We need a mobile robot with a lift table for our warehouse customers. It carries one tote at a time between fixed conveyors, so people stop walking boxes from line to line. The tote is the tapered 600 x 400 mm one, about 560 mm long at its foot, 25 kg full. The conveyors stand at 800 or 950 mm above the floor. The robot should take a tote on or pass it off on either side within 3 seconds, and change between the two heights within 10 seconds. Plan on 100 robots a year.

Aisles are tight: it has to turn on the spot inside a 1 m circle, table included. Top speed is 1.2 m/s. Floors are dry and indoors (IP20 will do), with joints and sills up to 8 mm. Keep it under 100 kg, because it goes upstairs in a small goods lift. It should run 7 hours on a 25.6 V battery at an average draw of 130 W. It charges itself at the floor docks our customers already have: two sprung pads 54 mm apart, centred 53.5 mm above the floor, 29.2 V and 8 A. People walk in the same aisles, so it must stop for them whichever way it drives, with safety functions at PL d. Someone must also be able to push a stopped robot out of the way.

We're a small robot builder with our own assembly hall, welding bay and a few machine tools. Around us are the usual suppliers: moulders, foundries, laser and press brake shops, turning and milling shops, extruders, plastic formers, printing bureaus, coaters, board assemblers and the drive and bearing trade. Show me how you get to the layout, and tell me straight where it falls short.

The designer's answer:

## What the aisle and the stations ask

All sizes are in mm. x runs fore and aft, y sideways.

- The two heights are 150 apart. I take a 200 stroke, with the belt's top from 772 to 972.
- I plan on 80 kg. A count of the pieces comes nearer 91 kg (890 N), still to be weighed, so loads use 91 kg, or 116 kg with a tote.
- Stopping at 1 m/s² takes 116 N at the floor.
- The worst moment on the lift comes as a tote leaves at full height: 245 N at the belt's end, 218 out, is 53 N m.

## Layout: what turns, lifts and passes the tote

| Choice | Taken | Alternative, and why it loses |
|---|---|---|
| Drive | Two driven wheels at mid-length, four castors | Driven wheels at one end, 222 from the middle: the far corner sweeps √(568² + 276²) = 631, a circle of 1,260 |
| Wheel springing | Upright slide | Swing arm 100 long, pivot 80 high: each wheel's 58 N of braking shifts its tyre load by 58 × 80/100 = 46 N, out of about 198 |
| Lift | One closed column with a central screw | Scissor with 500 arms: closed to 213, its foot needs 540/tan 25° = 1,160 N, and its arms need guarding |
| Transfer | Belt across the robot | Driven rollers: each needs a drive, and each gap needs a guard |

The deck's corners reach 440 from the centre, so the robot turns within 880. With the deck at its lower hard stop, just over 200 stays open above the base, which leaves room for a hand.

## Keeping the driven wheels on the floor

Six rigid wheels would lose grip at a sill. Each 165 hub motor therefore sits on a milled carrier, on a size 15 profile rail with 10 of travel each way. The spring gives 5.5 N/mm × (89 − 60) = 159 N. With the wheel's own weight, each tyre bears about 198 N. Stopping laden needs a friction of 116/395 = 0.29. The castors share the rest: (890 + 245 − 395)/4 = 185 N each on average, against 50 kg rated.

## A column that stays stiff at full height

An outer tube of 148 x 136 slides over a fixed mast on 12 acetal pads. Fully raised, the upper and lower pads are 205 apart. The tote's 53 N m and a 105 N belt pull acting 477 above the upper pads give (53 + 50)/0.205 = 500 N on one lower pad, or 0.6 MPa. Shims set the pads' play.

The Tr20 x 4 screw has a lead angle of 4.0°, below the friction angle of about 5.9°, so it holds itself. The motor's brake backs it up.

## Force and speed at each drive

| Axis | Needs | Has |
|---|---|---|
| Each wheel | 116 × 1/2 × 0.0825 = 4.8 N m to stop | 6 N m rated, 15 peak; 139 rpm gives 1.2 m/s |
| Lift | About 30 kg of moving parts plus the tote, 540 N: 540 × 0.009 × tan 9.9° = 0.85 N m | 2.3 N m; 300 rpm × 4 = 20 mm/s |
| Belt | 0.3 × 245 N × 0.037 m = 2.7 N m, plus drag from belt tension | 3.9 N m rated; 73 rpm gives 0.28 m/s |

The lift is rated at 1,000 N, which asks 1.6 N m. A pair of 7201 angular-contact bearings takes the thrust.

## A short, wide belt

The belt is 574 wide on drums only 436 apart, so crowned drums would track it poorly. Two strips on its inside run beside the drums' ends instead. Jack screws push each drum up to 3.5 out for tension and let it 8.5 in for fitting. A nip guard rides on each drum's bearing blocks, so it stays 3 from the belt at any setting. The guides are 588 apart, for a tote with a 560 foot.

## Pieces and how they are made at 100 a year

| Pieces | Material | Process, and what it asks |
|---|---|---|
| Floor plate, shelves, top frame, castor bridges | S235, 4 thick | Laser and bend, then welded; screw tabs are set and tapped in a jig afterwards |
| Runners, cross tubes, posts | S235 tube, 20 x 2 | Sawn square |
| Base shells | ABS, from 10 sheet | Vacuum formed in hollow tools; sides draft 1.1° and lean 2° |
| Deck end housings | ABS, from 5 sheet | Vacuum formed over raised tools; 3° draft, edges R6 |
| Side frames, fascias, guide strips, bed | Aluminium 5052-H32 | Laser, bent where needed |
| Column, mast | Aluminium 6063-T6 | Extruded with screw channels; both ends faced square |
| Wheel carriers, rail stands, bearing blocks | Aluminium 6061-T6 | Milled from flat bar |
| Drum tubes and hubs; axles | 6061-T6; steel C45 | Turned, pressed together |
| Slide pads; slide sheet | Acetal; HDPE | Milled; routed |
| Charging contacts | Brass C360 | Turned, nickel plated |

Injection moulds for shells this large don't suit 100 a year. A formed wall varies in thickness, so a ring is glued behind each base shell screw, its face 9.1 behind the skin. Any shell then fits any frame.

I buy the motors, castors, rails, screw and nut, bearings, belts, battery, scanner, sensors, drivers, safety relay and switches.

## Seeing people, and getting power up to the deck

A safety scanner looks out of a slot at the front. Four ultrasonic safety sensors watch the rear, where speed is held to 0.3 m/s; braking from that takes 0.3²/2 = 0.045 m of the 0.5 m they watch. Ahead, 1.2²/2 = 0.72 m lies within the scanner's 3 m. Both grow by the way covered before braking starts, to be worked out from the circuit's reaction time. A programmable relay stops both drivers and sets the wheel and lift brakes. A stop button also opens two contactors. Base and deck each have one at the rear. Someone in front would have to reach past 692 of deck to them, so the deck's front housing carries a third.

Four 6.5 cables rise inside the mast in an energy chain of bend radius 50. Its fixed end is at mid-stroke, so 300 of chain serves the whole travel. The wheel leads have loops for the suspension.

## Building and servicing it

1. Weld the frame, set and tap its tabs, coat it.
2. Bolt on the castors and the bench-built wheel modules.
3. Fit the electronics, battery and mast with its screw, then the column.
4. Close the base, fit head plate and lift motor, then the bench-built deck and its covers.

The battery slides out to the rear once the rear shell and one strap are off and its three plugs are pulled. The lift nut is greased through a port in the column, with the deck lowered.

## Check against the brief

| Target | Verdict |
|---|---|
| 25 kg tapered tote | Met by calculation, unless the tote jams at the belt's end (see below): a 560 foot between guides 588 apart; lift 0.85 of 2.3 N m; belt 2.7 of 3.9 N m, its drag still to be measured |
| Stations at 800 and 950 | Met: 772 to 972 |
| Height change in 10 s | Met: 150/20 = 7.5 s plus ramps |
| Hand-over in 3 s, either side | Met: 480 at 0.28 m/s is 1.7 s plus ramps |
| 1 m turning circle | Met: 880 |
| 1.2 m/s | Met: 139 rpm × π × 0.165 m = 72 m/min |
| Under 100 kg | To be weighed: the count gives 91 kg, without the larger pack, the clamps and the other parts still to be added |
| 8 mm joints and sills | Joints met: a 50 castor sinks 25 − √(25² − 4²) = 0.3 into an 8 gap. Sills to be tested; estimated limit 10 laden, at 0.25 m/s |
| 7 h at 130 W | Missed once the pack wears. It docks with 10 % left, after 1,024 × 0.9/130 = 7.1 h when new; docking at 20 % would end the run at 6.3 h. Worn to 80 %, the pack gives 5.7 h. It must have a 50 Ah pack: 1,280 × 0.9/130 = 8.9 h new, and 7.1 h once worn to 80 %. Whether such a pack fits the battery's place, 175 x 240 x 150, is to be checked |
| Floor dock | Met: contacts 54 apart, 53.5 high; 29.2 V, less the diodes' drop, charges a 25.6 V pack, and 8 A passes the 10 A fuse; the dock must stay below the rear sensors, which begin at 90 |
| PL d, people both ways | Scanner, rear sensors and safety relay are rated PL d; the whole circuit is to be validated. Missed ahead for someone lying down (see below). Missed when it turns on the spot: no sensor watches the flanks. Both flanks need safety sensors that stop the turn; their number is to be worked out, and a reach that a wall just outside the 1 m circle doesn't trip |
| IP20 | Missed: √(94² + 38.5²) − 82.5 = 19 stays open between each driven tyre and the floor plate, where a 12.5 ball must not pass. The wheel and castor wells need liners, still to be drawn, and then a test |
| Pushed by hand when stopped | Met only with the battery in and charged and the isolator on; missed otherwise, since the brakes need power to lift. The brake release needs a small battery of its own, to be sized |

Weak spots, some of which must change:

- **Sideways pushes.** The sprung wheels don't resist tipping. With the deck up, two castors can lift at (890 − 395) × 156/972 = 79 N empty and 119 N laden. The belt can pull 105 N at rated torque and 162 N at peak, less its own friction, so the margin is thin. With the tote at the belt's end the limit falls to (495 × 156 − 245 × 62)/972 = 64 N, so a tote that jams there can lift them. Clamps must lock both wheels' suspension at a station: standing on tyres 214 out, the robot then resists (890 × 214 − 245 × 4)/972 = 195 N. The clamps' kind, holding force and place are to be worked out.
- **Hard driving.** Empty with the deck up, two castors can lift above an estimated 8.6 N m a wheel. Ramps and brakes stay within 6; the 15 N m peak, meant for sills, does not. So the controller lets it travel only with the deck down, and exceed 6 N m only at sills, at 0.25 m/s.
- **Totes.** A straight-walled tote 594 long won't enter the 588 between the guides.
- **Low obstacles.** The scanner looks out between 228 and 264 above the floor. Only the depth camera, which is not a safety device, sees lower things ahead. Someone lying on the floor can be missed. The scanner must sit low enough to see them; the camera then moves too. Where the slot, the shelves and the wheel driver then go is to be worked out.
- **Bumper.** There is none. Whether the lower scanner and the flank sensors leave any contact that needs one is to be worked out before release.
- **Lift.** There is no safety nut, and worn pads need new shims. A safety nut must go on top of the lift nut, which then sits lower, on a longer screw, and needs a grease port in the mast too. Its height, what keeps it from turning and the port's place are to be worked out.
- **Formed covers.** Their thinnest corners are estimated at just over 2, to be measured on first samples.

The model that follows doesn't yet have the clamps, the lower scanner, the safety nut, the larger pack, the flank sensors, the well liners or the brake release's own battery. It isn't released until all are made and tried.

design.py (build123d, millimetres) builds the pieces and their assembly, and ends with product, the parts list, where each made piece names the folder of its shop programs. Its other words: bodies: what moves as one, the first standing still; joins: how the copies of a body hold; joints: a tree, each at 0 in the pose drawn; holds_by: the pair that keeps a setting, or hand, or load; stops: copies that meet at the end of a range; couples: gears, screws, belts and cables; rolls: how it runs on the floor; springs: their two ends; cables: drawn only; order: each copy with the way it comes from, and how far; show: about six seconds of the product at work; along: threaded on before the wire is fixed; in_place: wound, tied or threaded where it sits; carries: the load of its use; yearly: how many are made in a year; spec: the ratings, loads, sizes and flows of such a product; drives: what moves each axis; tools: tool points with their payload; unit: two parts of one bought reducer or screw. Part 1 of 4:

FILE: design.py
"""Warehouse mobile robot: a two-wheel base, a lifting column and a cross belt conveyor. The scanner's end is -x."""
import math
from functools import cache

from build123d import *


# ---- Base shells
HALF_L, HALF_W = 330, 260            # at the belly, and at the skirt where the shells meet
SKIRT, SHELL_TOP = 40, 366
BELLY_Z, BELLY_R = 104, 1230         # bow of the end faces
CORNER_R, SIDE_LEAN = 58, 2
DRAFT = 1.1                          # the sides close in toward each end, to leave the tool
CHIN_X, CHIN_R = 305, 30
SHELL_SHEET, WALL, SEAM = 10, 5, 0.3                       # the formed wall is thick at the seam and thin in the corners; it is drawn at its mean
BOSS_D, BOSS_T, GLUE_LINE, BOSS_CROWN = 12, 4, 0.1, 0.3    # a ring is glued in behind each screw
BEHIND = WALL + GLUE_LINE + BOSS_T                         # from the skin, which the tool forms, to the rings' faces and the frame's tabs
TRIM_GAP = 0.2                       # beyond a trimmed rim
SLOT_LOW, SLOT_HIGH, SLOT_X, LIP_R = 228, 264, 224, 3
WINDOW_W, WINDOW_H, WINDOW_R, WINDOW_Z = 82, 24, 10, 188
LOW_Z, MID_Z, BROW_Z, HIGH_Z = 54, 218, 277, 356           # rows of shell screws
COVER_HOLE = 5.2                                           # for M4, with room for welding and warmth
SCREW_X, SKIRT_SCREW_X, SEAM_SCREW_X, SCREW_Y = 241, 119, 8, 162
CORNER_SCREW_Z, CORNER_SCREW_TURN = 68, 28
RIM_T, RIM_R = 4, 3
LID_L, LID_W, LID_R, LID_T = 544, 464, 36, 2
LID_SCREWS = [(sx * x, sy * 192) for sx in (-1, 1) for x in (116, 259) for sy in (-1, 1)]
PANEL_W, PANEL_H, PANEL_Z = 250, 68, 298                   # opening for the controls
PANEL_Y = {"isolator": -100, "release": -48, "start": 44, "stop": 96}
REAR_SENSOR_Y = (-180, -60, 60, 180)                       # on the belly, where the face is upright, so that they look level
DOCK_W, DOCK_TOP = 80, 66                                  # notch for the charging contacts

# ---- Welded frame
PLATE_T, THIN_T = 4, 2
FLOOR_Z = SKIRT + PLATE_T
FLOOR_FRONT, WELL_X, WELL_Y = 296, 94, 178                 # front edge, wheel wells
TUBE, TUBE_WALL, TUBE_R = 20, 2, 3
RUNNER_Y, RUNNER_FROM, RUNNER_TO, CROSS_X = 110, -285, 280, 94
CASTOR_X, CASTOR_Y = 222, 179
CASTOR_D, CASTOR_W, CASTOR_H, CASTOR_TRAIL = 50, 20, 70, 23
CASTOR_PLATE, CASTOR_HOLES, CASTOR_WELL = 60, 48, 101
BRIDGE_L, BRIDGE_W = 114, 70
BRIDGE_TOP = CASTOR_H + PLATE_T
POST_X, POST_PLAY, SHELF_X = 212, 0.6, 120
FRAME_TOP = SHELL_TOP - PLATE_T                            # underside of the top frame
HATCH_FROM, HATCH_TO, HATCH_W = 116, 254, 320              # service openings
LINER_X, LINER_Y = 150, 167                                # back and sides of the scanner's recess
GROMMET_D = 20
RIVET_NUT_D, RIVET_NUT_FLANGE, RIVET_NUT_HEAD = 6, 9, 0.8  # M4, flat head
LINER_FACE = POST_X + TUBE / 2 + RIVET_NUT_HEAD + THIN_T
SHELF_GROMMETS = [(287, -158), (276, -188), (276, 170)]    # mains, thin leads, rear sensors: all beside the battery's way out

# ---- Drive wheels and suspension
WHEEL_D, WHEEL_W, WHEEL_Y = 165, 46, 214                   # 6.5 inch hub motor
AXLE_Z = WHEEL_D / 2
AXLE_D, AXLE_FLAT, AXLE_END = 16, 6.5, 132
ARM_Y, ARM_W, ARM_Z, ARM_FROM, ARM_TO = 157, 38, 64, -72, 56   # the wheel carrier
TRAVEL = 10                                                # each way, on an upright rail
FLANGE_T, FLANGE_TOP = 12, 130                             # the carrier's flange, on the carriage
TRACK_L, TRACK_W, TRACK_WAIST, TRACK_PITCH, TRACK_Z = 100, 15, 11, 60, 109   # profile rail, size 15 of ISO 12090
TRACK_HEAD, TRACK_SINK = 7.5, 5.3                          # its counterbores
CARRIAGE_W, CARRIAGE_H, CARRIAGE_GAP, CARRIAGE_L, CARRIAGE_BLOCK = 34, 28, 4.3, 61.4, 39.4
CARRIAGE_HOLES, CARRIAGE_THREAD = 26, 5
GROOVE_DEEP, GROOVE_PLAY = 2, 0.06                         # rail and carriage each lie in a groove
STAND_T, STAND_SCREWS = 25, 20                             # the rail's stand
CLAMP_L, CLAMP_T, CLAMP_HOLES = 50, 10, (34, 20)
GUIDE_D, GUIDE_HOLE, SPRING_X, STOP_POST_X = 12, 14, -42, 42
RING_D, RING_T, RING_TIGHT = 26, 6, 0.4
SPRING_D, SPRING_WIRE, SPRING_COILS, SPRING_FITTED, SPRING_FREE = 24, 2.8, 12, 60, 89   # 5.5 N/mm, 159 N; with the wheel's weight each tyre bears 200 N
SPRING_SEAT, SPRING_SUNK = 25, 2.5
BRACKET_FROM, BRACKET_TO = -145, 76
BRACKET_HOLES = [(x, sy * 9) for x in (-134, -87) for sy in (-1, 1)] + [(-18, 0), (66, 0)]
POST_HOLE = 6.2                                            # a close fit on M6
WHEEL_LEAD_D, LEAD_CLIP_Z = 7, 90
GUIDE_Z = FLOOR_Z + PLATE_T
SADDLE_Z = AXLE_Z + AXLE_FLAT - 0.5                        # the clamp bears on the axle's flat
CLAMP_Z = AXLE_Z + AXLE_FLAT
TRACK_X = ARM_FROM - CARRIAGE_H                            # the rail's seat
STAND_X, STAND_H = TRACK_X + GROOVE_DEEP - STAND_T / 2, TRACK_Z + TRACK_L / 2 - GUIDE_Z
SPRING_Z = SADDLE_Z - SPRING_SUNK
GUIDE_L = SPRING_Z + SPRING_FITTED - GUIDE_Z
STOP_POST_L = SADDLE_Z + TRAVEL + RING_T - GUIDE_Z

# ---- Deck
DECK_Z, DECK_H, DECK_HALF_W, DECK_LEAN, DECK_R = 785, 230, 280, 4, 18
DECK_IN, DECK_OUT = 294, 346                               # faces of the end housings
HOUSING_SHEET, HOUSING_WALL = 5, 4                         # formed over a raised tool: the inner face, which the tabs bear on, is the exact one
TAB_PLAY, FORM_PLAY = 0.3, 0.2                             # a housing slips over its tabs, and its free outer side varies
HOUSING_EDGE, HOUSING_DRAFT, NOTCH_R = 6, 3, 10            # rounded and tapered to leave the tool
NOTCH_Y, NOTCH_TOP, NOTCH_FLOOR, NOTCH_DEEP = 175, 56, 46, 18
AERIAL_D, AERIAL_H = 24, 26
AERIAL_STUD, AERIAL_WASHER = 13, 2.5
HOUSING_SCREW_X, HOUSING_SCREW_Z = 308, 161                # heights on the deck count from its underside
HOUSING_SCREW_Y = 200                                      # underneath
FASCIA_T, FASCIA_H, BEVEL, BEVEL_IN = 2, 147, 11, 12.5
DRUM_D, DRUM_Y, DRUM_Z, DRUM_L = 70, 218, 150, 556
BELT_T, BELT_W = 2, 574
STRIP_W, STRIP_TIP, STRIP_H, STRIP_PLAY = 6, 4, 4, 1       # K6 guide strips beside the drums' ends
SLIDE_L, SLIDE_W, SLIDE_T, SLIDE_EDGE = DRUM_L - 4, 322, 5, 2   # slide sheet
SLIDE_HOLES, SLIDE_SUNK = (120, 120), 0.5                  # near its middle, so that it can swell
BED_TOP = DRUM_Z + DRUM_D / 2 - SLIDE_T
EYE_Y, EYE_Z, EYE_W, EYE_H = 219, 209, 17, 11
EYE_HOLES = (193, 199)
RAIL_SCREW_Y, RAIL_SCREW_Z = (-248, -83, 83, 248), 211
GUIDE_SEAM = 184                                           # above it, the guide's inner face is a strip of its own
RAIL_FOOT_W, RAIL_FOOT_Y, RAIL_FOOT_Z = 296, (-138, -46, 46, 138), 175
SIDE_T, RAIL_T, BED_T = 4, 5, 3
SIDE_OUT = DECK_IN + SIDE_T
BED_W, BED_DEEP, BED_SCREW_Y, BED_SCREW_Z = 340, 32, (-120, 0, 120), 160
BEAM_W, BEAM_H, BEAM_Y, BEAM_SCREW_X = 15, 40, 87.5, 85
RIB_T, RIB_SCREWS = 4, ((258, 110), (253, 45), (135, 13))
PAN_SCREWS = (40, 82)
DRUM_WALL, DRUM_BORE, HUB_L, HUB_LIP, HUB_SEAT = 3, 64.5, 30, 2, 26
STUB_D, HUB_VENT, JOURNAL_L, PULLEY_SEAT, PULLEY_FLAT = 20, 14, 11, 12, 5
HUB_TIGHT, STUB_TIGHT, JOURNAL_TIGHT, PULLEY_PLAY = 0.1, 0.05, 0.01, 0.02   # fits
DRUM_BEARING = (15, 32, 9)                                 # 6002
BEARING_PLAY, BEARING_ROOM = 0.02, 1.5                     # the outer rings slide; behind them a wave washer in front, a shim at the rear
WAVE_D, WAVE_BORE, WAVE_T, SHIM_BORE = 31.6, 26.4, 0.4, 22
BLOCK_T, BLOCK_W, BLOCK_H, BLOCK_HOLES, BLOCK_OPEN = 15, 78, 58, (52, 42), 24
TAKE_UP, SLACKEN, DRUM_SLOT = 3.5, 8.5, 34                 # each drum's way outward and inward; the frame's slot passes a bearing
GUARD_T, GUARD_LOW, GUARD_TOP, GUARD_FOOT = 3, 106, 141, 26   # a nip guard, 3 from the belt, rides on each drum's bearing blocks
GUARD_EAR, GUARD_SCREW_Z, GUARD_ROOM = (124, 151), (137, 145), 3   # its ears pass notches in the side frames
GUARD_Y = DRUM_Y + BLOCK_W / 2
JACK_Y, JACK_W, JACK_H, JACK_HOLES = 160, 15, 40, 26
MOUNT_W, MOUNT_H, MOUNT_HOLES, MOUNT_WEB, MOUNT_TAKE_UP = 54, 82, 66, 3, 4
MOTOR_D, MOTOR_L, GEARBOX_L, MOTOR_BOSS, MOTOR_PCD, MOTOR_SHAFT = 42, 131, 50, 25, 32, 8
MOUNT_POCKET, MOUNT_PILOT = MOTOR_D + 1, MOTOR_BOSS + 0.1
TOOTH_PITCH, BELT_TEETH, MOTOR_TEETH, DRUM_TEETH, BELT_CENTRES = 5, 70, 20, 30, 112.218   # HTD 5M
MOTOR_Z = 65
MOTOR_Y = DRUM_Y - math.sqrt(BELT_CENTRES**2 - (DRUM_Z - MOTOR_Z) ** 2)
PULLEY_X, PULLEY_HUB, PULLEY_FACE, PULLEY_FLANGE = 314, 8, 11, 1.5
DECK_STOP, DECK_GROMMET = (-140, 85), (-48, 43)
DISH_R, DISH_DEEP, DISH_SLOPE = 32, 26, 25                 # the stop button's head stands 13 out of its dish, for a flat hand
TRAY_FROM, TRAY_TO, TRAY_T, TRAY_SCREW_X = 94, 288, 4, (110, 258)   # it roofs the deck's electrics, which hang under it
SLEEVE_D, SLEEVE_BORE, SLEEVE_L = 8, 4.3, 35

# ---- Lift
COLUMN_X, COLUMN_Y, COLUMN_R = 148, 136, 2
STROKE, OVERRUN = 200, 8
COLUMN_WALL, PAD_GAP, MAST_CORNER, MAST_L = 4, 6, 10, 473
MAST_X, MAST_Y = (v - 2 * COLUMN_WALL - 2 * PAD_GAP for v in (COLUMN_X, COLUMN_Y))
COLUMN_PORTS, MAST_PORTS = (132, 120), (106, 94)           # screw channels
MAST_NOTCH, MAST_NOTCH_X, MAST_NOTCH_R = (36, 14), 24, 6   # cable way at the foot
END_STOCK = 1.5                                            # sawn long by this at each end, and faced square
STOP_T, FLAG_T, STOP_W, STOP_H = 6, 12, 56, 16             # bars for the lower hard stops and the flag
COLUMN_Z = FLOOR_Z + STOP_H + OVERRUN + STROKE
HEAD_Z = DECK_Z + FASCIA_T
COLUMN_L, MAST_TOP = HEAD_Z - COLUMN_Z, FLOOR_Z + MAST_L
PAD_W, PAD_L, PAD_T, PEG_D, PEG_L, PEG_PITCH, PAD_END = 24, 40, 5.4, 8, 4, 22, 22
PAD_SHIM = 0.5                                             # 0 to 1, chosen for 0.1 of play in the extrusions as delivered
PAD_R, PAD_CHAMFER, PEG_TIGHT = 3, 1, 0.08
PAD_SPREAD = (60, 72)                                      # upper pads on the narrow and wide faces
HEAD_L, HEAD_W, HEAD_T, NUT_PLATE_T = 200, 196, 10, 10
HEAD_HOLE = 7.5                                            # wide, to set the screw in line with its nut
SCREW_D, SCREW_LEAD = 20, 4                                # Tr20 x 4, DIN 103, 15.5 at its root
NUT_D, NUT_L, NUT_FLANGE, NUT_FLANGE_T, NUT_PCD = 32, 44, 55, 12, 45
SCREW_END = MAST_TOP + NUT_PLATE_T + NUT_FLANGE_T - NUT_L - OVERRUN
SCREW_STOP_D, SCREW_STOP_HOLES, SCREW_STOP_THREAD = 30, 8, 11   # the upper hard stop, on two screws so that it cannot turn
NIPPLE_Y, NIPPLE_WAY, PORT_D = 27, (22, 32), 20            # the nut is greased through a port in the column, with the deck lowered
NIPPLE_Z = MAST_TOP + NUT_PLATE_T + NUT_FLANGE_T / 2
SCREW_BEARING = (12, 32, 10)                               # 7201, a pair
COLLAR_D, COLLAR_L, COLLAR_PLAY, COLLAR_EDGE = 18, 6, 0.04, 0.3   # under and over the inner rings
CUP_D, CUP_L, CUP_SPIGOT, CUP_OPEN, CUP_PCD = 62, 23, 36, 26, 48
CUP_PILOT, CUP_PLAY = 3, 0.04                              # the locknut stands clear above the spigot
DOWEL_D, DOWEL_L, DOWEL_AT = 4, 10, (24, -11)              # clocks the cup
CUP_Z = HEAD_Z - CUP_L
LOCKNUT_Z = 2 * SCREW_BEARING[2] + COLLAR_L                # above the cup's foot
THREAD_END = LOCKNUT_Z + 4.5                               # the screw's step stays clear of the gearbox's hollow shaft, which takes no thrust
GEARBOX_HOLES, SCREW_DRIVE_D, KEY, KEY_L, KEY_Z = (48, 92), 10, 3, 25, 815   # key to DIN 6885
TIP_FLATS, TIP_L = 8, 9                                    # a spanner holds the screw here against its locknut
CABLE_X, GLAND_D, GLAND_PITCH = 48, 12, 22
COLUMN_CABLES, COLUMN_CABLE_D, CABLE_PITCH = 4, 6.5, 8
CHAIN_R, CHAIN_H, CHAIN_W, CHAIN_WALL = 50, 15, 40, 2.5    # energy chain, inside the mast
CHAIN_LINKS, LINK_L = 15, 20                               # 300 long, of which it needs 265 at either hard stop
TONGUE_L, TONGUE_T, TONGUE_HOLES, HANGER_W = 24, 4, 14, 26 # its end brackets, and the arm of the moving one
CHAIN_WINDOW = (22, 42)                                    # the chain's arm and its cables pass the nut plate untouched
CHAIN_MOVING_Z = 470
CHAIN_FIXED_Z = CHAIN_MOVING_Z - STROKE / 2                # the fixed end lies at mid-stroke
CHAIN_Z = (CHAIN_MOVING_Z + CHAIN_FIXED_Z + math.pi * CHAIN_R - (CHAIN_LINKS + 2) * LINK_L) / 2   # middle of its bend
CHAIN_X = COLUMN_WALL - MAST_X / 2 + CHAIN_H / 2 + CHAIN_R
HANGER_X = CHAIN_X + CHAIN_R - CHAIN_H / 2
FLAG_Z, FLAG_HOLES = 330, 40
SWITCH_GAP, SWITCH_SET, SWITCH_PAST = 1.5, 4, 2            # from the flag, each way in their slots, and past the stroke
SWITCH_Z = (FLAG_Z + STOP_H / 2 + SWITCH_PAST, FLAG_Z - STROKE - STOP_H / 2 - SWITCH_PAST)   # the flag's edge trips them
SWITCH_X = -CROSS_X - TUBE / 2
WIPER_LIP, WIPER_SQUEEZE, COLUMN_ROOM = 12, 1.3, 4

# ---- Electrics
SCANNER_X, SCANNER_D, SCANNER_H = -240, 76, 35
SCANNER_BODY, SCANNER_HOLES = (80, 80, 60), (60, 96)       # under the shelf
CAMERA_X, CAMERA_HOLES, CAMERA_FOOT = -291, 45, (-302, 112)   # its back, its screws, its bracket's screws
BATTERY, BATTERY_X, BATTERY_RAIL_L, BATTERY_STOP_Y = (175, 240, 150), 185, 160, 60   # it slides out to the rear
# The pack's plugs: out from its rear face, up from its foot, then the plug's thickness, width and length
BATTERY_PLUGS = {"main": (29, 122, (16, 37, 48)), "charge": (10, 132, (10, 14, 30)), "gauge": (10, 112, (8, 12, 26))}
PLUG_IN, PLUG_TIGHT, POLE_PITCH, SOCKET_BOX, SOCKET_BOX_Z, HANDLE_Z = 14, 0.04, 16, (40, 50, 44), 122, 84
STRAP_W, STRAP_Z, STRAP_Y = 30, 130, 126
CUSHION_L, CUSHION_T, CUSHION_FITTED, CUSHION_Y = 60, 3, 2, 85
BATTERY_Z = FLOOR_Z + TUBE + THIN_T
BATTERY_BACK = BATTERY_X + BATTERY[0] / 2
STRAP_X = POST_X + TUBE / 2 + RIVET_NUT_HEAD
DOCK_X, DOCK_T, DOCK_H, DOCK_PITCH, DOCK_SCREWS = 298, 24, 19, 54, 20
CONTACT_D, CONTACT_H, CONTACT_STEM = 16, 12, 34
STANDOFF, BOARD_T = 8, 1.6
POWER_BOARD, IO_BOARD, BOARD_MARGIN = (130, 100), (90, 64), 5
POWER_PLUGS = {"battery": (54, -18), "minus": (54, 6), "motor": (54, 28), "link": (18, -40), "charge": (-56, -30), "pack": (3, -38), "computer": (-56, -14), "converter": (-56, 0),
               "column": (-55, 14), "deck power": (-55, 28), "limits": (-36, 43), "logic": (-19, 42), "safety": (0, 42), "brakes": (15, 43), "release": (26, 43), "gauge": (38, 43),
               "driver logic": (50, 42), "mirror": (16, -12)}
PLUG_PEGS = (6.2, -2.3)                                    # of the deck's Mega-Fit socket
TERMINALS, TERMINAL_H = ("battery", "minus", "motor", "link"), 10   # M5 posts for the mains' lugs
IO_PLUGS = {"supply": (-24, -25), "bus": (-24, 26), "inputs A": (0, -26), "inputs B": (24, -26), "outputs": (0, 26), "service": (24, 26)}
POWER_AT, BASE_IO_AT, DECK_IO_AT = (184, -108), (172, -22), (170, -44)
# Bought units on ears: middle, size of the case, the ears' holes from the middle, screw. The cases are typical ones
UNITS = {"Wheel driver": ((-185, 0), (97, 150, 31), [(x, y) for x in (-40, 40) for y in (-55, 55)], 4),
         "Computer": ((-185, 10), (116, 160, 46), [(x, y) for x in (-40, 40) for y in (-87, 87)], 4),
         "Converter": ((-185, -126), (96, 56, 28), [(-55, 0), (55, 0)], 4),
         "Brake resistor": ((-185, 136), (50, 16, 13), [(-32, 0), (32, 0)], 4),
         "Safety relay": ((182, 45), (100, 46, 58), [(-57, 0), (57, 0)], 4),
         "Contactor": ((150, 115), (44, 44, 48), [(0, -29), (0, 29)], 4),
         "Deck driver": ((172, 46), (62, 52, 20), [(-37, 0), (37, 0)], 3),
         "Radio": ((250, 16), (64, 80, 20), [(0, -46), (0, 46)], 3),
         "Terminal block": ((112, 0), (18, 84, 16), [(0, -48), (0, 48)], 3)}
CONTACTOR_PITCH, EAR_T = 74, 3

# ---- Threads, small standard parts and their holes
PITCH = {3: 0.5, 4: 0.7, 5: 0.8, 6: 1, 8: 1.25, 12: 1.5}
CLEAR = {3: 3.4, 4: 4.5, 5: 5.5, 6: 6.6, 8: 9}
SINK = 2.24                                                # ISO 10642 head, in diameters
CLINCH = {4: (5.4, 7.9, 2), 5: (6.4, 8.7, 2), 6: (8.7, 11, 4)}   # shank, body, height
CLIP_W, CLIP_T = 10, 1.2                                   # nylon P-clips
BUTTON_HOLE, BUTTON_KEY, BUTTON_KEY_AT = 22.3, 3.2, 11.35  # IEC 60947-5-1, with its keyway
MAIN_D = 6.5                                               # 10 mm2
LEAD_IN = 0.5

UP = (Align.CENTER, Align.CENTER, Align.MIN)
DOWN = (Align.CENTER, Align.CENTER, Align.MAX)
SIDES = (-1, 1)
CORNERS = [(sx, sy) for sx in SIDES for sy in SIDES]


def tan(degrees):
    return math.tan(math.radians(degrees))


def grid(dx, dy, x=0, y=0):
    return [(x + sx * dx / 2, y + sy * dy / 2) for sx, sy in CORNERS]


def ring_of(pcd, count, start=0):
    return [(pcd / 2 * math.cos(a), pcd / 2 * math.sin(a)) for a in (math.radians(start + 360 * k / count) for k in range(count))]


def facing(point, way):
    """A place whose z points that way."""
    return Plane(point, z_dir=way).location


# ======================================================================= Features that many pieces share
def turned(*profile):
    """A solid of revolution about z from (radius, z) points."""
    with BuildPart() as body:
        with BuildSketch(Plane.XZ):
            Polygon(*profile, align=None)
        revolve(axis=Axis.Z)
    return body.part


def drill(places, d, depth):
    """Holes that run from each place against its z."""
    with Locations(*places):
        Cylinder(d / 2, depth, align=DOWN, mode=Mode.SUBTRACT)


def drill_blind(places, d, depth):
    """Blind tapped holes: the thread, then the tap drill's run-out and point."""
    core, end = (d - PITCH[d]) / 2, depth + 3 * PITCH[d]
    tool = turned((0, 0), (d / 2, 0), (d / 2, -depth), (core, -depth), (core, -end), (0, -end - core / tan(59)))
    with Locations(*places):
        add(tool, mode=Mode.SUBTRACT)


def drill_sunk(places, d, depth, sunk=0):
    """Countersunk clearance holes."""
    head, hole = SINK * d / 2 + sunk, CLEAR[d] / 2
    tool = turned((0, 0), (head, 0), (hole, hole - head), (hole, -depth), (0, -depth))
    with Locations(*places):
        add(tool, mode=Mode.SUBTRACT)


def on(z, points):
    return [Pos(x, y, z) for x, y in points]


def under(z, points):
    return [Location((x, y, z), (180, 0, 0)) for x, y in points]


def folded(points, t, radii):
    """The section of a bent sheet that lies to the left of the points; radii are inside ones."""
    face = [Vector(*p) for p in points]
    ways = [(b - a).normalized() for a, b in zip(face, face[1:])]
    lefts = [Vector(-w.Y, w.X) for w in (ways[0], *ways, ways[-1])]
    back = [p + (a + b) * (t / (1 + a.dot(b))) for p, a, b in zip(face, lefts, lefts[1:])]
    radii = radii if isinstance(radii, tuple) else (radii,) * (len(points) - 2)
    with BuildSketch() as section:
        Polygon(*face, *back[::-1], align=None)
        for k, r in enumerate(radii, 1):
            outer, inner = (face[k], back[k]) if ways[k - 1].cross(ways[k]).Z > 0 else (back[k], face[k])
            fillet(section.vertices().sort_by_distance(inner)[0], r)
            fillet(section.vertices().sort_by_distance(outer)[0], r + t)
    return section.sketch


def tab(plate, seat, behind, t, width, past, r=None, root=None, corner=3):
    """Folds a tab off a plate so that it lies behind a seat and reaches past its middle.
    plate: the face outside the bend, its z the way the tab goes. Without a root, reliefs free the bend."""
    r, up, normal = r or t, plate.z_dir, seat.z_dir
    out = (normal - up * normal.dot(up)).normalized()
    spot = seat.origin - normal * behind
    high, lean = (spot - plate.origin).dot(up), math.asin(normal.dot(up))
    across = Plane(spot - up * high, x_dir=out, z_dir=out.cross(up))
    heel = high * math.tan(lean)
    tangent = heel - (r + t) * math.tan((math.pi / 2 + lean) / 2)
    tip = (-past * math.sin(lean), high + past * math.cos(lean))
    section = folded([(tangent - (root or t + 1), 0), (heel, 0), tip], t, r)
    leaf = extrude(across * section, amount=width / 2, both=True, mode=Mode.PRIVATE)
    way = across.from_local_coords(tip) - spot
    ends = leaf.edges().filter_by(Axis(spot, normal)).sort_by(Axis(spot, way))[-2:]
    if not root:
        with Locations(across.location * Pos(tangent - t / 2, t / 2)):
            Box(10 * t, t + 1, width + 2 * t, align=(Align.MIN, Align.CENTER, Align.CENTER), mode=Mode.SUBTRACT)
    add(leaf.solid().fillet(corner, ends))


def level(z, way):
    return Plane((0, 0, z), z_dir=(0, 0, way))


# ======================================================================= The base's skin and the screw seats on it
def end_x(z, inset=0):
    return HALF_L - BELLY_R + math.sqrt((BELLY_R - inset) ** 2 - (z - BELLY_Z) ** 2)


def side_y(x, z, inset=0):
    return HALF_W - abs(x) * tan(DRAFT) - (z - SKIRT) * tan(SIDE_LEAN) - inset * math.hypot(1, tan(DRAFT), tan(SIDE_LEAN))


def side_seat(sx, sy, x, z):
    return Plane((sx * x, sy * side_y(x, z), z), z_dir=(sx * tan(DRAFT), sy, tan(SIDE_LEAN)))


def end_seat(sx, y, z):
    return Plane((sx * end_x(z), y, z), x_dir=(0, sx, 0), z_dir=(sx * (end_x(z) - HALF_L + BELLY_R), 0, z - BELLY_Z))


def corner_seat(sx, sy):
    x, z, turn = end_x(CORNER_SCREW_Z, CORNER_R), CORNER_SCREW_Z, math.radians(CORNER_SCREW_TURN)
    normal = (end_seat(sx, 0, z).z_dir * math.cos(turn) + side_seat(sx, sy, x, z).z_dir * math.sin(turn)).normalized()
    return Plane(Vector(sx * x, sy * side_y(x, z, CORNER_R), z) + normal * CORNER_R, z_dir=normal)


REAR_SENSORS = [end_seat(1, y, BELLY_Z).location for y in REAR_SENSOR_Y]


def shell_seats(sx):
    """Every screw of one shell."""
    sides = [(SKIRT_SCREW_X, LOW_Z), (SCREW_X, LOW_Z), (SCREW_X, MID_Z), (SCREW_X, HIGH_Z), (SEAM_SCREW_X, HIGH_Z)]
    rows = (MID_Z, BROW_Z, HIGH_Z) if sx < 0 else (MID_Z, HIGH_Z)
    return [seat for sy in SIDES for seat in (*(side_seat(sx, sy, x, z) for x, z in sides), *(end_seat(sx, sy * SCREW_Y, z) for z in rows), corner_seat(sx, sy))]


def plan(z, inset):
    """The base's outline at a height."""
    x = end_x(z, inset)
    y, middle = side_y(x, z, inset), side_y(0, z, inset)
    with BuildSketch() as outline:
        Polygon((x, -y), (x, y), (0, middle), (-x, y), (-x, -y), (0, -middle), align=None)
        fillet([v for v in outline.vertices() if abs(v.X) > 1], CORNER_R - inset)
    return outline.sketch


@cache
def hull(sx, inset, past=0):
    """One half of the base as a solid, inset from its skin; it runs on past seam, skirt and top."""
    low, high, back = SKIRT - 30, SHELL_TOP + 40, -sx * past
    with BuildPart() as body:
        with BuildSketch(Plane.XZ):
            with BuildLine():
                bow = ThreePointArc(*((sx * end_x(z, inset), z) for z in (low, MID_Z, high)))
                Polyline(bow @ 1, (back, high), (back, low), bow @ 0)
            make_face()
        extrude(amount=HALF_W + 20, both=True)
        for sy in SIDES:
            split(bisect_by=side_seat(sx, sy, 0, SKIRT).offset(-inset), keep=Keep.BOTTOM)
        fillet([e for e in body.edges() if e.geom_type != GeomType.LINE], CORNER_R - inset)
        if sx < 0:
            nose, foot = inset - HALF_L - 0.3, inset * math.sqrt(2) - CHIN_X
            with BuildSketch(Plane.XZ) as chin:
                Polygon((nose, high + 1), (nose, SKIRT + foot - nose), (foot + SKIRT - low + 1, low - 1), (back + 1, low - 1), (back + 1, high + 1), align=None)
                fillet(chin.vertices().group_by(Axis.X)[0].sort_by(Axis.Y)[0], CHIN_R - inset)
            extrude(amount=HALF_W + 20, both=True, mode=Mode.INTERSECT)
    return body.part


@cache
def shell_blank(sx):
    with BuildPart() as shell:
        add(hull(sx, 0))
        add(hull(sx, WALL, 20), mode=Mode.SUBTRACT)
        with Locations((sx * (SEAM + HALF_L), 0, SKIRT)):
            Box(2 * HALF_L, 3 * HALF_W, SHELL_TOP - TRIM_GAP - SKIRT, align=UP, mode=Mode.INTERSECT)
        drill([seat.location * Pos(0, 0, 1) for seat in shell_seats(sx)], COVER_HOLE, WALL + 2)
    return shell.part


def make_front_shell():
    with BuildPart() as shell:
        add(shell_blank(-1))
        with Locations((-SLOT_X, 0, SLOT_LOW)):  # scanner slot
            Box(HALF_L, 3 * HALF_W, SLOT_HIGH - SLOT_LOW, align=(Align.MAX, Align.CENTER, Align.MIN), mode=Mode.SUBTRACT)
        skin = hull(-1, 0).shell()
        fillet([e for e in shell.edges() if abs(e.center().Z - SLOT_LOW) < 0.01 and skin.distance_to(e.center()) < 0.01], LIP_R)  # its lower lip
        with BuildSketch(Plane.YZ.offset(-HALF_L)):  # camera window
            with Locations((0, WINDOW_Z)):
                RectangleRounded(WINDOW_W, WINDOW_H, WINDOW_R)
        extrude(amount=20, mode=Mode.SUBTRACT)
    return shell.part


def make_rear_shell():
    with BuildPart() as shell:
        add(shell_blank(1))
        with BuildSketch(Plane.YZ.offset(HALF_L + 1)):  # controls and charging contacts
            with Locations((0, PANEL_Z)):
                RectangleRounded(PANEL_W, PANEL_H, WINDOW_R)
            with Locations((0, SKIRT)):
                RectangleRounded(DOCK_W, 2 * (DOCK_TOP - SKIRT), WINDOW_R)
        extrude(amount=-40, mode=Mode.SUBTRACT)
        drill(REAR_SENSORS, BUTTON_HOLE, WALL + 1)
    return shell.part


def make_shell_boss():
    """Cut 2, 4 or 6 thick to suit the wall at its place. The drilling jig holds its face at a fixed depth behind the skin while gap-filling glue sets,
    so every shell fits every frame. All are drawn 4 thick"""
    return washer(COVER_HOLE, BOSS_D, BOSS_T)


def make_corner_boss():
    """A shell boss whose face is coned to lie in the corner"""
    return turned((COVER_HOLE / 2, 0), (BOSS_D / 2, 0), (BOSS_D / 2, BOSS_T - BOSS_CROWN), (COVER_HOLE / 2, BOSS_T))


def make_top_rim():
    with BuildPart() as rim:
        extrude(plan(SHELL_TOP, 0), amount=RIM_T)
        fillet(rim.edges().group_by(Axis.Z)[-1], RIM_R)
        with BuildSketch():  # the wiper lies here
            RectangleRounded(COLUMN_X + 2 * WIPER_LIP, COLUMN_Y + 2 * WIPER_LIP, 8)
        extrude(amount=RIM_T, mode=Mode.SUBTRACT)
        drill(on(RIM_T, LID_SCREWS), COVER_HOLE, RIM_T)
    return rim.part


def make_top_plate():
    with BuildPart() as lid:
        with BuildSketch():
            RectangleRounded(LID_L, LID_W, LID_R)
            RectangleRounded(COLUMN_X + 3, COLUMN_Y + 3, COLUMN_R + 1, mode=Mode.SUBTRACT)
        extrude(amount=LID_T)
        drill(on(LID_T, LID_SCREWS), COVER_HOLE, LID_T)
    return lid.part


def make_wiper():
    with BuildPart() as wiper:
        with BuildSketch():
            RectangleRounded(COLUMN_X + 2 * WIPER_LIP, COLUMN_Y + 2 * WIPER_LIP, 8)
            RectangleRounded(COLUMN_X - 2 * WIPER_SQUEEZE, COLUMN_Y - 2 * WIPER_SQUEEZE, 1, mode=Mode.SUBTRACT)
        extrude(amount=RIM_T)
    return wiper.part


def make_camera_window():
    with BuildPart() as pane:
        with BuildSketch():
            RectangleRounded(WINDOW_W + 16, WINDOW_H + 10, 4)
        extrude(amount=THIN_T)
    return pane.part


def make_slot_liner():
    """Closes the scanner slot at its ends and back."""
    edge, height = side_y(SLOT_X, SLOT_HIGH, WALL + 1), SLOT_HIGH - SLOT_LOW - 1
    half = [(-LINER_FACE, edge), (-LINER_FACE, LINER_Y - THIN_T), (-LINER_X, LINER_Y - THIN_T)]
    with BuildPart() as liner:
        extrude(folded(half + [(x, -y) for x, y in half[::-1]], THIN_T, THIN_T), amount=height)
        drill([facing((-LINER_FACE, sy * CASTOR_Y, height / 2), (-1, 0, 0)) for sy in SIDES], COVER_HOLE, THIN_T)
    return liner.part


# ======================================================================= Frame
def unit_holes(name, shift=0):
    (x, y), _, holes, _ = UNITS[name]
    return [(x + shift + u, y + v) for u, v in holes]


def board_holes(size, at=(0, 0)):
    return grid(size[0] - 2 * BOARD_MARGIN, size[1] - 2 * BOARD_MARGIN, *at)


def clip_reach(d):
    """From a cable's axis to the screw of its P-clip."""
    return d / 2 + 8


def make_floor_plate():
    with BuildPart() as floor:
        with BuildSketch(Plane.XY.offset(SKIRT)):
            add(plan(SKIRT, WALL + 1))
            with Locations((-FLOOR_FRONT, 0)):  # clear of the chin
                Rectangle(HALF_L, 3 * HALF_W, align=(Align.MAX, Align.CENTER), mode=Mode.SUBTRACT)
            with Locations(*((0, sy * (WELL_Y + 60)) for sy in SIDES)):
                RectangleRounded(2 * WELL_X, 120, 10, mode=Mode.SUBTRACT)
            with GridLocations(2 * CASTOR_X, 2 * CASTOR_Y, 2, 2):
                Circle(CASTOR_WELL / 2, mode=Mode.SUBTRACT)
        extrude(amount=PLATE_T)
        for sx, sy in CORNERS:
            tab(level(SKIRT, 1), side_seat(sx, sy, (WELL_X + 2 + SCREW_X + 15) / 2, LOW_Z), BEHIND, PLATE_T, SCREW_X + 13 - WELL_X, 11)
            drill([side_seat(sx, sy, x, LOW_Z).location for x in (SKIRT_SCREW_X, SCREW_X)], 4, BEHIND + PLATE_T + 1)
        drill(on(FLOOR_Z, [(x, sy * ARM_Y + y) for sy in SIDES for x, y in BRACKET_HOLES]), CLEAR[6], PLATE_T)
        drill(on(FLOOR_Z, [(x, sy * ARM_Y) for sy in SIDES for x, _ in POSTS]), 11, PLATE_T)  # the posts' screw heads locate the wheel modules
        drill(on(FLOOR_Z, [(x, sy * ARM_Y + y) for sy in SIDES for x, y in STAND_BOLTS]), 13, PLATE_T)
        drill(on(FLOOR_Z, grid(*MAST_PORTS)), CLEAR[8], PLATE_T)
        drill(on(FLOOR_Z, [(DOCK_X + DOCK_T / 2, sy * DOCK_SCREWS / 2) for sy in SIDES]), CLEAR[5], PLATE_T)
        drill(on(FLOOR_Z, unit_holes("Wheel driver")), CLEAR[4], PLATE_T)
        drill(on(FLOOR_Z, grid(*SCANNER_HOLES, SCANNER_X)), 9, PLATE_T)  # a driver reaches the scanner's screws through these
    return floor.part


CAMERA_BOLTS = [(CAMERA_FOOT[0], sy * CAMERA_FOOT[1] / 2) for sy in SIDES]
POSTS = [(SPRING_X, 0), (STOP_POST_X, 0)]
STAND_BOLTS = [(STAND_X, sy * STAND_SCREWS / 2) for sy in SIDES]


def frame_tube(length):
    with BuildPart() as tube:
        with BuildSketch():
            RectangleRounded(TUBE, TUBE, TUBE_R)
            RectangleRounded(TUBE - 2 * TUBE_WALL, TUBE - 2 * TUBE_WALL, TUBE_R - TUBE_WALL, mode=Mode.SUBTRACT)
        extrude(amount=length)
    return tube.part


def make_runner():
    with BuildPart() as tube:
        add(frame_tube(RUNNER_TO - RUNNER_FROM))
    return tube.part


def make_cross_tube():
    with BuildPart() as tube:
        add(frame_tube(2 * RUNNER_Y - TUBE))
        drill([facing((0, TUBE / 2, RUNNER_Y - TUBE / 2), (0, 1, 0))], CLEAR[3], TUBE_WALL)  # vent
    return tube.part


def make_post():
    with BuildPart() as tube:
        add(frame_tube(FRAME_TOP - BRIDGE_TOP))
        drill([facing((-TUBE / 2, 0, z - BRIDGE_TOP), (-1, 0, 0)) for z in (STRAP_Z, (SLOT_LOW + SLOT_HIGH) / 2)], RIVET_NUT_D, TUBE_WALL)  # rivet nuts: battery strap at the rear, liner in front
    return tube.part


def make_castor_bridge():
    x, top = BRIDGE_L / 2, BRIDGE_TOP - FLOOR_Z
    with BuildPart() as bridge:
        extrude(Plane.XZ * folded([(x, 0), (x, top), (-x, top), (-x, 0)], PLATE_T, PLATE_T), amount=BRIDGE_W / 2, both=True)
        drill(on(top, grid(CASTOR_HOLES, CASTOR_HOLES)), CLINCH[6][0], PLATE_T)
    return bridge.part


def make_corner_lug():
    """Reaches from a castor bridge to the low screw in the shell's corner."""
    seat = corner_seat(1, 1)
    seat = Plane((0, 0, seat.origin.Z - BRIDGE_TOP), z_dir=(math.hypot(seat.z_dir.X, seat.z_dir.Y), 0, seat.z_dir.Z))
    with BuildPart() as lug:
        tab(level(PLATE_T, -1), seat, BEHIND, PLATE_T, 12, 6, root=53)
        drill([seat.location], 4, BEHIND + PLATE_T + 2)
    return lug.part


def shelf_plate(sx, z, outline_z):
    """One end of the base's outline, threaded over two posts."""
    with BuildPart() as plate:
        with BuildSketch(Plane.XY.offset(z)):
            add(plan(outline_z, WALL + 1))
            with Locations((sx * (SHELF_X - HALF_L), 0)):
                Rectangle(2 * HALF_L, 3 * HALF_W, mode=Mode.SUBTRACT)
            Rectangle(2 * HALF_L, 2 * side_y(HALF_L, outline_z, BEHIND), mode=Mode.INTERSECT)  # the shell's bosses pass here
            with Locations(*((0, sy * (LINER_Y + 3 + HALF_W / 2)) for sy in SIDES)):
                RectangleRounded(2 * (POST_X - TUBE - 2), HALF_W, 10, mode=Mode.SUBTRACT)
            with Locations(*((sx * (POST_X + POST_PLAY / 2), sy * CASTOR_Y) for sy in SIDES)):  # the jig pulls the plate against the posts' inner faces
                RectangleRounded(TUBE + POST_PLAY, TUBE + POST_PLAY, TUBE_R - 1, mode=Mode.SUBTRACT)
        extrude(amount=PLATE_T)
    return plate.part


def screw_tabs(plate, seats, width=24):
    for seat in seats:
        tab(plate, seat, BEHIND, PLATE_T, width, 10)
    drill([seat.location for seat in seats], 4, BEHIND + PLATE_T + 1)


def shelf_seats(sx, z):
    return [seat for sy in SIDES for seat in (side_seat(sx, sy, SCREW_X, z), end_seat(sx, sy * SCREW_Y, z))]


def make_scanner_shelf():
    with BuildPart() as shelf:
        add(shelf_plate(-1, SLOT_LOW - PLATE_T, SLOT_LOW))
        screw_tabs(level(SLOT_LOW, -1), shelf_seats(-1, MID_Z))
        drill(on(SLOT_LOW, [(SCANNER_X, 0)]), SCANNER_D + 2, PLATE_T)
        drill(on(SLOT_LOW, grid(*SCANNER_HOLES, SCANNER_X) + CAMERA_BOLTS), 4, PLATE_T)
    return shelf.part


def make_scanner_roof():
    with BuildPart() as roof:
        add(shelf_plate(-1, SLOT_HIGH, SLOT_HIGH + PLATE_T))
        screw_tabs(level(SLOT_HIGH, 1), [end_seat(-1, sy * SCREW_Y, BROW_Z) for sy in SIDES])
        drill(on(SLOT_HIGH + PLATE_T, unit_holes("Computer") + unit_holes("Converter") + unit_holes("Brake resistor")), 4, PLATE_T)
    return roof.part


PANEL_BEHIND = WALL + 2.5


def panel_seat(name):
    return end_seat(1, PANEL_Y[name], PANEL_Z).offset(-PANEL_BEHIND).location


def make_rear_shelf():
    """Carries the power electrics; its upturned edge is the control panel."""
    with BuildPart() as shelf:
        add(shelf_plate(1, SLOT_LOW - PLATE_T, SLOT_LOW))
        screw_tabs(level(SLOT_LOW, -1), shelf_seats(1, MID_Z))
        tab(level(SLOT_LOW - PLATE_T, 1), end_seat(1, 0, PANEL_Z), PANEL_BEHIND, PLATE_T, PANEL_W + 24, PANEL_H / 2 + 10)
        drill([panel_seat(name) for name in PANEL_Y], BUTTON_HOLE, PLATE_T)
        drill([panel_seat("stop") * Pos(BUTTON_KEY_AT, 0), panel_seat("release") * Pos(0, BUTTON_KEY_AT)], BUTTON_KEY, PLATE_T)
        drill(on(SLOT_LOW, SHELF_GROMMETS), GROMMET_D, PLATE_T)
        drill(on(SLOT_LOW, board_holes(POWER_BOARD, POWER_AT) + board_holes(IO_BOARD, BASE_IO_AT)), 3, PLATE_T)
        drill(on(SLOT_LOW, unit_holes("Safety relay") + unit_holes("Contactor") + unit_holes("Contactor", CONTACTOR_PITCH)), 4, PLATE_T)
    return shelf.part


def make_top_frame():
    with BuildPart() as frame:
        with BuildSketch(Plane.XY.offset(FRAME_TOP)):
            add(plan(SHELL_TOP, BEHIND + 1))
            RectangleRounded(COLUMN_X + 2 * COLUMN_ROOM, COLUMN_Y + 2 * COLUMN_ROOM, 4, mode=Mode.SUBTRACT)
            with GridLocations(HATCH_FROM + HATCH_TO, 0, 2, 1):
                RectangleRounded(HATCH_TO - HATCH_FROM, HATCH_W, 10, mode=Mode.SUBTRACT)
            with GridLocations(0, 290, 1, 2):
                RectangleRounded(2 * HATCH_FROM - 28, 100, 10, mode=Mode.SUBTRACT)
        extrude(amount=PLATE_T)
        down = level(SHELL_TOP, -1)
        screw_tabs(down, [end_seat(sx, sy * SCREW_Y, HIGH_Z) for sx, sy in CORNERS])
        screw_tabs(down, [side_seat(sx, sy, SCREW_X, HIGH_Z) for sx, sy in CORNERS], 13)
        for sy in SIDES:  # one tab takes both screws at the seam
            tab(down, Plane((0, sy * side_y(2 * SEAM_SCREW_X, HIGH_Z), HIGH_Z), z_dir=(0, sy, tan(SIDE_LEAN))), BEHIND, PLATE_T, 4 * SEAM_SCREW_X, 10)
            drill([side_seat(sx, sy, SEAM_SCREW_X, HIGH_Z).location for sx in SIDES], 4, BEHIND + PLATE_T + 1)
        drill(on(SHELL_TOP, LID_SCREWS), 4, PLATE_T)
    return frame.part


def make_switch_strip():
    with BuildPart() as strip:
        with BuildSketch(Plane.YZ):
            Rectangle(30, FRAME_TOP - FLOOR_Z, align=(Align.CENTER, Align.MIN))
            with Locations(*((0, z - FLOOR_Z) for z in SWITCH_Z)):
                SlotCenterToCenter(2 * SWITCH_SET, 12.4, rotation=90, mode=Mode.SUBTRACT)
        extrude(amount=-PLATE_T)
    return strip.part


def make_camera_bracket():
    top = SLOT_LOW - PLATE_T
    with BuildPart() as bracket:
        section = folded([(CAMERA_X + THIN_T, WINDOW_Z - 10), (CAMERA_X + THIN_T, top), (CAMERA_FOOT[0] - 8, top)], THIN_T, THIN_T)
        extrude(Plane.XZ * section, amount=CAMERA_FOOT[1] / 2 + 8, both=True)
        drill(on(top, CAMERA_BOLTS), CLEAR[4], THIN_T)
        drill([facing((CAMERA_X, sy * CAMERA_HOLES / 2, WINDOW_Z), (-1, 0, 0)) for sy in SIDES], CLEAR[3], THIN_T)
    return bracket.part


def make_battery_rail():
    with BuildPart() as rail:
        edge = BATTERY[1] / 2 - RUNNER_Y + 2 * THIN_T
        extrude(Plane.YZ * folded([(-TUBE / 2, 0), (edge, 0), (edge, 24)], THIN_T, THIN_T), amount=BATTERY_RAIL_L / 2, both=True)
    return rail.part


def make_battery_strap():
    """Spans the pack's rear face from post to post, and presses it against its stops."""
    half = [(STRAP_X, CASTOR_Y + TUBE / 2), (STRAP_X, STRAP_Y), (BATTERY_BACK + CUSHION_FITTED, STRAP_Y)]
    with BuildPart() as strap:
        extrude(folded(half + [(x, -y) for x, y in half[::-1]], PLATE_T, PLATE_T), amount=STRAP_W / 2, both=True)
        drill([facing((STRAP_X + PLATE_T, sy * CASTOR_Y, 0), (1, 0, 0)) for sy in SIDES], COVER_HOLE, PLATE_T)
    return strap.part


def make_battery_cushion():
    with BuildPart() as cushion:
        with BuildSketch():
            RectangleRounded(CUSHION_L, STRAP_W - 4, 2)
        extrude(amount=CUSHION_T)
    return cushion.part


def make_contact_block():
    with BuildPart() as block:
        Box(DOCK_T, DOCK_W, DOCK_H, align=UP)
        drill([facing((DOCK_T / 2, sy * DOCK_PITCH / 2, DOCK_H / 2), (1, 0, 0)) for sy in SIDES], CLEAR[6], DOCK_T)
        drill(on(DOCK_H, [(0, sy * DOCK_SCREWS / 2) for sy in SIDES]), 5, DOCK_H)
    return block.part


def make_charging_contact():
    r = CONTACT_D / 2
    return turned((0, -CONTACT_STEM), (2.3, -CONTACT_STEM), (3, 0.7 - CONTACT_STEM), (3, 0), (r, 0), (r, CONTACT_H - 1), (r - 1, CONTACT_H), (0, CONTACT_H))

def bare_board(size):
    with BuildPart() as board:
        with BuildSketch():
            RectangleRounded(*size, 3)
        extrude(amount=BOARD_T)
        drill(on(BOARD_T, board_holes(size)), 3.2, BOARD_T)
    return board.part


def make_power_board():
    with BuildPart() as board:
        add(bare_board(POWER_BOARD))
        drill([Pos(*POWER_PLUGS["deck power"], BOARD_T) * Pos(s * PLUG_PEGS[0], PLUG_PEGS[1]) for s in SIDES], 3, BOARD_T)
    return board.part


def make_io_board():
    return bare_board(IO_BOARD)


# ======================================================================= Wheel modules
TRACK_BOLTS = [(0, TRACK_Z + s * TRACK_PITCH / 2) for s in SIDES]
CARRIAGE_BOLTS = grid(CARRIAGE_HOLES, CARRIAGE_HOLES, 0, TRACK_Z)


def from_rear(x, points, floor=0):
    """Places on a face that looks along +x."""
    return [facing((x, y, z - floor), (1, 0, 0)) for y, z in points]


def groove(x, way, width, height):
    """An upright groove with a lead-in; its floor lies at x and it opens that way."""
    half, e = (width + GROOVE_PLAY) / 2, LEAD_IN
    flank = [(x, half), (x + way * (GROOVE_DEEP - e), half), (x + way * GROOVE_DEEP, half + e)]
    with BuildSketch() as section:
        Polygon(*flank, *((u, -v) for u, v in flank[::-1]), align=None)
    extrude(section.sketch, amount=height, dir=(0, 0, 1), mode=Mode.SUBTRACT)


def make_wheel_bracket():
    """The strip on which a wheel module is built; its origin lies under the axle."""
    with BuildPart() as bracket:
        with BuildSketch():
            with Locations(((BRACKET_FROM + BRACKET_TO) / 2, 0)):
                RectangleRounded(BRACKET_TO - BRACKET_FROM, ARM_W, 3)
        extrude(amount=PLATE_T)
        drill(on(PLATE_T, POSTS + STAND_BOLTS), POST_HOLE, PLATE_T)
        drill(on(PLATE_T, BRACKET_HOLES), CLINCH[6][0], PLATE_T)
    return bracket.part


def make_rail_stand():
    """Its origin lies under the axle."""
    with BuildPart() as stand:
        with Locations((STAND_X, 0)):
            Box(STAND_T, ARM_W, STAND_H, align=UP)
        groove(TRACK_X, 1, TRACK_W, STAND_H)
        drill_blind(from_rear(TRACK_X, TRACK_BOLTS, GUIDE_Z), 4, 12)
        drill_blind(under(0, STAND_BOLTS), 6, 14)
        drill_blind([facing((STAND_X, sy * ARM_W / 2, LEAD_CLIP_Z - clip_reach(WHEEL_LEAD_D) - GUIDE_Z), (0, sy, 0)) for sy in SIDES], 4, 9)  # the lead's clip, left or right
    return stand.part


def make_wheel_carrier():
    """A bar with an upright flange for the carriage; its origin lies under the axle."""
    top, high, back = SADDLE_Z - ARM_Z, FLANGE_TOP - ARM_Z, ARM_FROM - GROOVE_DEEP
    with BuildPart() as carrier:
        with BuildSketch(Plane.XZ):
            Polygon((back, 0), (ARM_TO, 0), (ARM_TO, top), (ARM_FROM + FLANGE_T, top), (ARM_FROM + FLANGE_T, high), (back, high), align=None)
            with Locations((0, AXLE_Z - ARM_Z)):  # the axle's groove
                Circle(AXLE_D / 2, mode=Mode.SUBTRACT)
                Rectangle(AXLE_D, AXLE_D, align=(Align.CENTER, Align.MIN), mode=Mode.SUBTRACT)
        extrude(amount=ARM_W / 2, both=True)
        groove(ARM_FROM, -1, CARRIAGE_W, high)
        drill(from_rear(ARM_FROM + FLANGE_T, CARRIAGE_BOLTS, ARM_Z), CLEAR[4], FLANGE_T)
        drill(on(top, POSTS), GUIDE_HOLE, top)
        drill(on(top, [(SPRING_X, 0)]), SPRING_SEAT, SPRING_SUNK)
        drill(on(top, grid(*CLAMP_HOLES)), 6, top)
    return carrier.part


def make_axle_clamp():
    with BuildPart() as clamp:
        with BuildSketch():
            RectangleRounded(CLAMP_L, ARM_W, 4)
        extrude(amount=CLAMP_T)
        drill(on(CLAMP_T, grid(*CLAMP_HOLES)), CLEAR[6], CLAMP_T)
    return clamp.part


def tapped_rod(d, length, thread_d, lower, upper):
    with BuildPart() as rod:
        Cylinder(d / 2, length, align=UP)
        chamfer(rod.edges().filter_by(GeomType.CIRCLE), LEAD_IN)
        drill_blind(under(0, [(0, 0)]), thread_d, lower)
        drill_blind(on(length, [(0, 0)]), thread_d, upper)
    return rod.part


def make_guide_shaft():
    """It stands inside the spring, whose long screw draws the cap down from the spring's free length while the wheel hangs on its stop."""
    return tapped_rod(GUIDE_D, GUIDE_L, 6, 11, 28)


def make_spring():
    with BuildPart() as spring:
        Cylinder(SPRING_D / 2, SPRING_FITTED, align=UP)
        Cylinder(SPRING_D / 2 - SPRING_WIRE, SPRING_FITTED, align=UP, mode=Mode.SUBTRACT)
    return spring.part


def make_stop_post():
    return tapped_rod(GUIDE_D, STOP_POST_L, 6, 11, 11)


def washer(bore, d, t):
    with BuildPart() as ring:
        Cylinder(d / 2, t, align=UP)
        Cylinder(bore / 2, t, align=UP, mode=Mode.SUBTRACT)
    return ring.part


def make_stop_ring():
    return washer(GUIDE_D - RING_TIGHT, RING_D, RING_T)


def make_post_cap():
    return washer(CLEAR[6], RING_D, PLATE_T)


# ======================================================================= Lift
def tube_faces(x, y, z, spread=(0, 0), inward=False):
    """Places on the four faces of an upright tube, their y upward."""
    seats = []
    for way, half, gap in (((1, 0), x, spread[0]), ((0, 1), y, spread[1]), ((-1, 0), x, spread[0]), ((0, -1), y, spread[1])):
        out, along = Vector(*way), Vector(-way[1], way[0])
        for shift in sorted({-gap / 2, gap / 2}):
            seats.append(Plane(out * (half / 2) + along * shift + Vector(0, 0, z), x_dir=-along if inward else along, z_dir=-out if inward else out).location)
    return seats


UPPER_PADS = tube_faces(MAST_X, MAST_Y, MAST_L - PAD_END, PAD_SPREAD)
LOWER_PADS = tube_faces(COLUMN_X - 2 * COLUMN_WALL, COLUMN_Y - 2 * COLUMN_WALL, PAD_END, inward=True)


def pegs(pads):
    return [pad * Pos(0, s * PEG_PITCH / 2) for pad in pads for s in SIDES]


def extrusion(outline, x, y, ports, boss, core):
    """A tube's section with a screw channel in each corner."""
    with BuildSketch() as void:
        Rectangle(x - 2 * COLUMN_WALL, y - 2 * COLUMN_WALL)
        with GridLocations(ports[0] + 2 * boss, ports[1] + 2 * boss, 2, 2):
            RectangleRounded(4 * boss, 4 * boss, boss, mode=Mode.SUBTRACT)
        fillet([v for v in void.vertices() if abs(v.X) > x / 2 - COLUMN_WALL - 0.1 or abs(v.Y) > y / 2 - COLUMN_WALL - 0.1], 2)
    with BuildSketch() as section:
        add(outline)
        add(void.sketch, mode=Mode.SUBTRACT)
        with GridLocations(*ports, 2, 2):
            Circle(core / 2, mode=Mode.SUBTRACT)
    return section.sketch


def column_section():
    with BuildSketch() as outline:
        RectangleRounded(COLUMN_X, COLUMN_Y, COLUMN_R)
    return extrusion(outline.sketch, COLUMN_X, COLUMN_Y, COLUMN_PORTS, 6, 5)


def mast_outline():
    with BuildSketch() as outline:
        Rectangle(MAST_X, MAST_Y)
        chamfer(outline.vertices(), MAST_CORNER)
        fillet(outline.vertices(), 2)
    return outline.sketch


def mast_section():
    return extrusion(mast_outline(), MAST_X, MAST_Y, MAST_PORTS, 7, 6.8)


def flag_holes(z):
    return [facing((-COLUMN_X / 2, sy * FLAG_HOLES / 2, z), (-1, 0, 0)) for sy in SIDES]


def tongue_holes(x, z, way):
    """The two screws of the energy chain's bracket at the end that lies at z."""
    return [facing((x, sy * TONGUE_HOLES / 2, z + TONGUE_L / 2), (way, 0, 0)) for sy in SIDES]


PORT = facing((0, COLUMN_Y / 2, NIPPLE_Z + STROKE), (0, 1, 0))
NUT_BOLTS, COVER_BOLTS, CUP_BOLTS = ring_of(NUT_PCD, 6), ring_of(CUP_PCD, 4, 45), ring_of(CUP_PCD + 4, 4)
END_BOLTS = [(0, sy * SCREW_STOP_HOLES / 2) for sy in SIDES]
LANES = [k - (COLUMN_CABLES - 1) / 2 for k in range(COLUMN_CABLES)]
GLANDS = [(CABLE_X, lane * GLAND_PITCH) for lane in LANES]


def make_column():
    with BuildPart() as column:
        extrude(column_section(), amount=COLUMN_L)
        drill(on(COLUMN_L, grid(*COLUMN_PORTS)), 6, 18)
        drill(pegs(LOWER_PADS), PEG_D, COLUMN_WALL)
        drill(flag_holes(FLAG_Z - COLUMN_Z), 4, COLUMN_WALL)
        drill([Pos(0, 0, -COLUMN_Z) * PORT], PORT_D, COLUMN_WALL)
    return column.part


def make_mast():
    with BuildPart() as mast:
        extrude(mast_section(), amount=MAST_L)
        drill(on(MAST_L, grid(*MAST_PORTS)) + under(0, grid(*MAST_PORTS)), 8, 24)
        drill(pegs(UPPER_PADS), PEG_D, COLUMN_WALL)
        drill_sunk(tongue_holes(-MAST_X / 2, CHAIN_FIXED_Z - FLOOR_Z, -1), 4, COLUMN_WALL)
        with BuildSketch(Plane.XZ.offset(MAST_Y / 2)):
            with Locations((MAST_NOTCH_X, 0)):
                RectangleRounded(MAST_NOTCH[0], 2 * MAST_NOTCH[1], MAST_NOTCH_R)
        extrude(amount=-COLUMN_WALL, mode=Mode.SUBTRACT)
    return mast.part


def make_slide_pad():
    r = (PEG_D + PEG_TIGHT) / 2
    peg = turned((0, 0), (r, 0), (r, LEAD_IN - PEG_L), (r - LEAD_IN, -PEG_L), (0, -PEG_L))
    with BuildPart() as pad:
        with BuildSketch():
            RectangleRounded(PAD_W, PAD_L, PAD_R)
        extrude(amount=PAD_T)
        chamfer(pad.edges().group_by(Axis.Z)[-1], PAD_CHAMFER)
        with GridLocations(0, PEG_PITCH, 1, 2):
            add(peg)
    return pad.part


def eased_bore(d, t):
    """A bore with a lead-in at its top."""
    return turned((0, 0), (d / 2, 0), (d / 2, t - LEAD_IN), (d / 2 + LEAD_IN, t), (0, t))


def make_nut_plate():
    with BuildPart() as plate:
        with BuildSketch():
            add(mast_outline())
            with Locations((HANGER_X - PLATE_T - 3, 0)):
                RectangleRounded(*CHAIN_WINDOW, 3, align=(Align.MIN, Align.CENTER), mode=Mode.SUBTRACT)
            with Locations((0, NIPPLE_WAY[1])):  # room for the grease gun's coupler
                RectangleRounded(NIPPLE_WAY[0], MAST_Y, 4, align=(Align.CENTER, Align.MIN), mode=Mode.SUBTRACT)
        extrude(amount=NUT_PLATE_T)
        add(eased_bore(NUT_D, NUT_PLATE_T), mode=Mode.SUBTRACT)
        drill(on(NUT_PLATE_T, NUT_BOLTS), 6, NUT_PLATE_T)
        drill(on(NUT_PLATE_T, grid(*MAST_PORTS)), CLEAR[8], NUT_PLATE_T)
    return plate.part
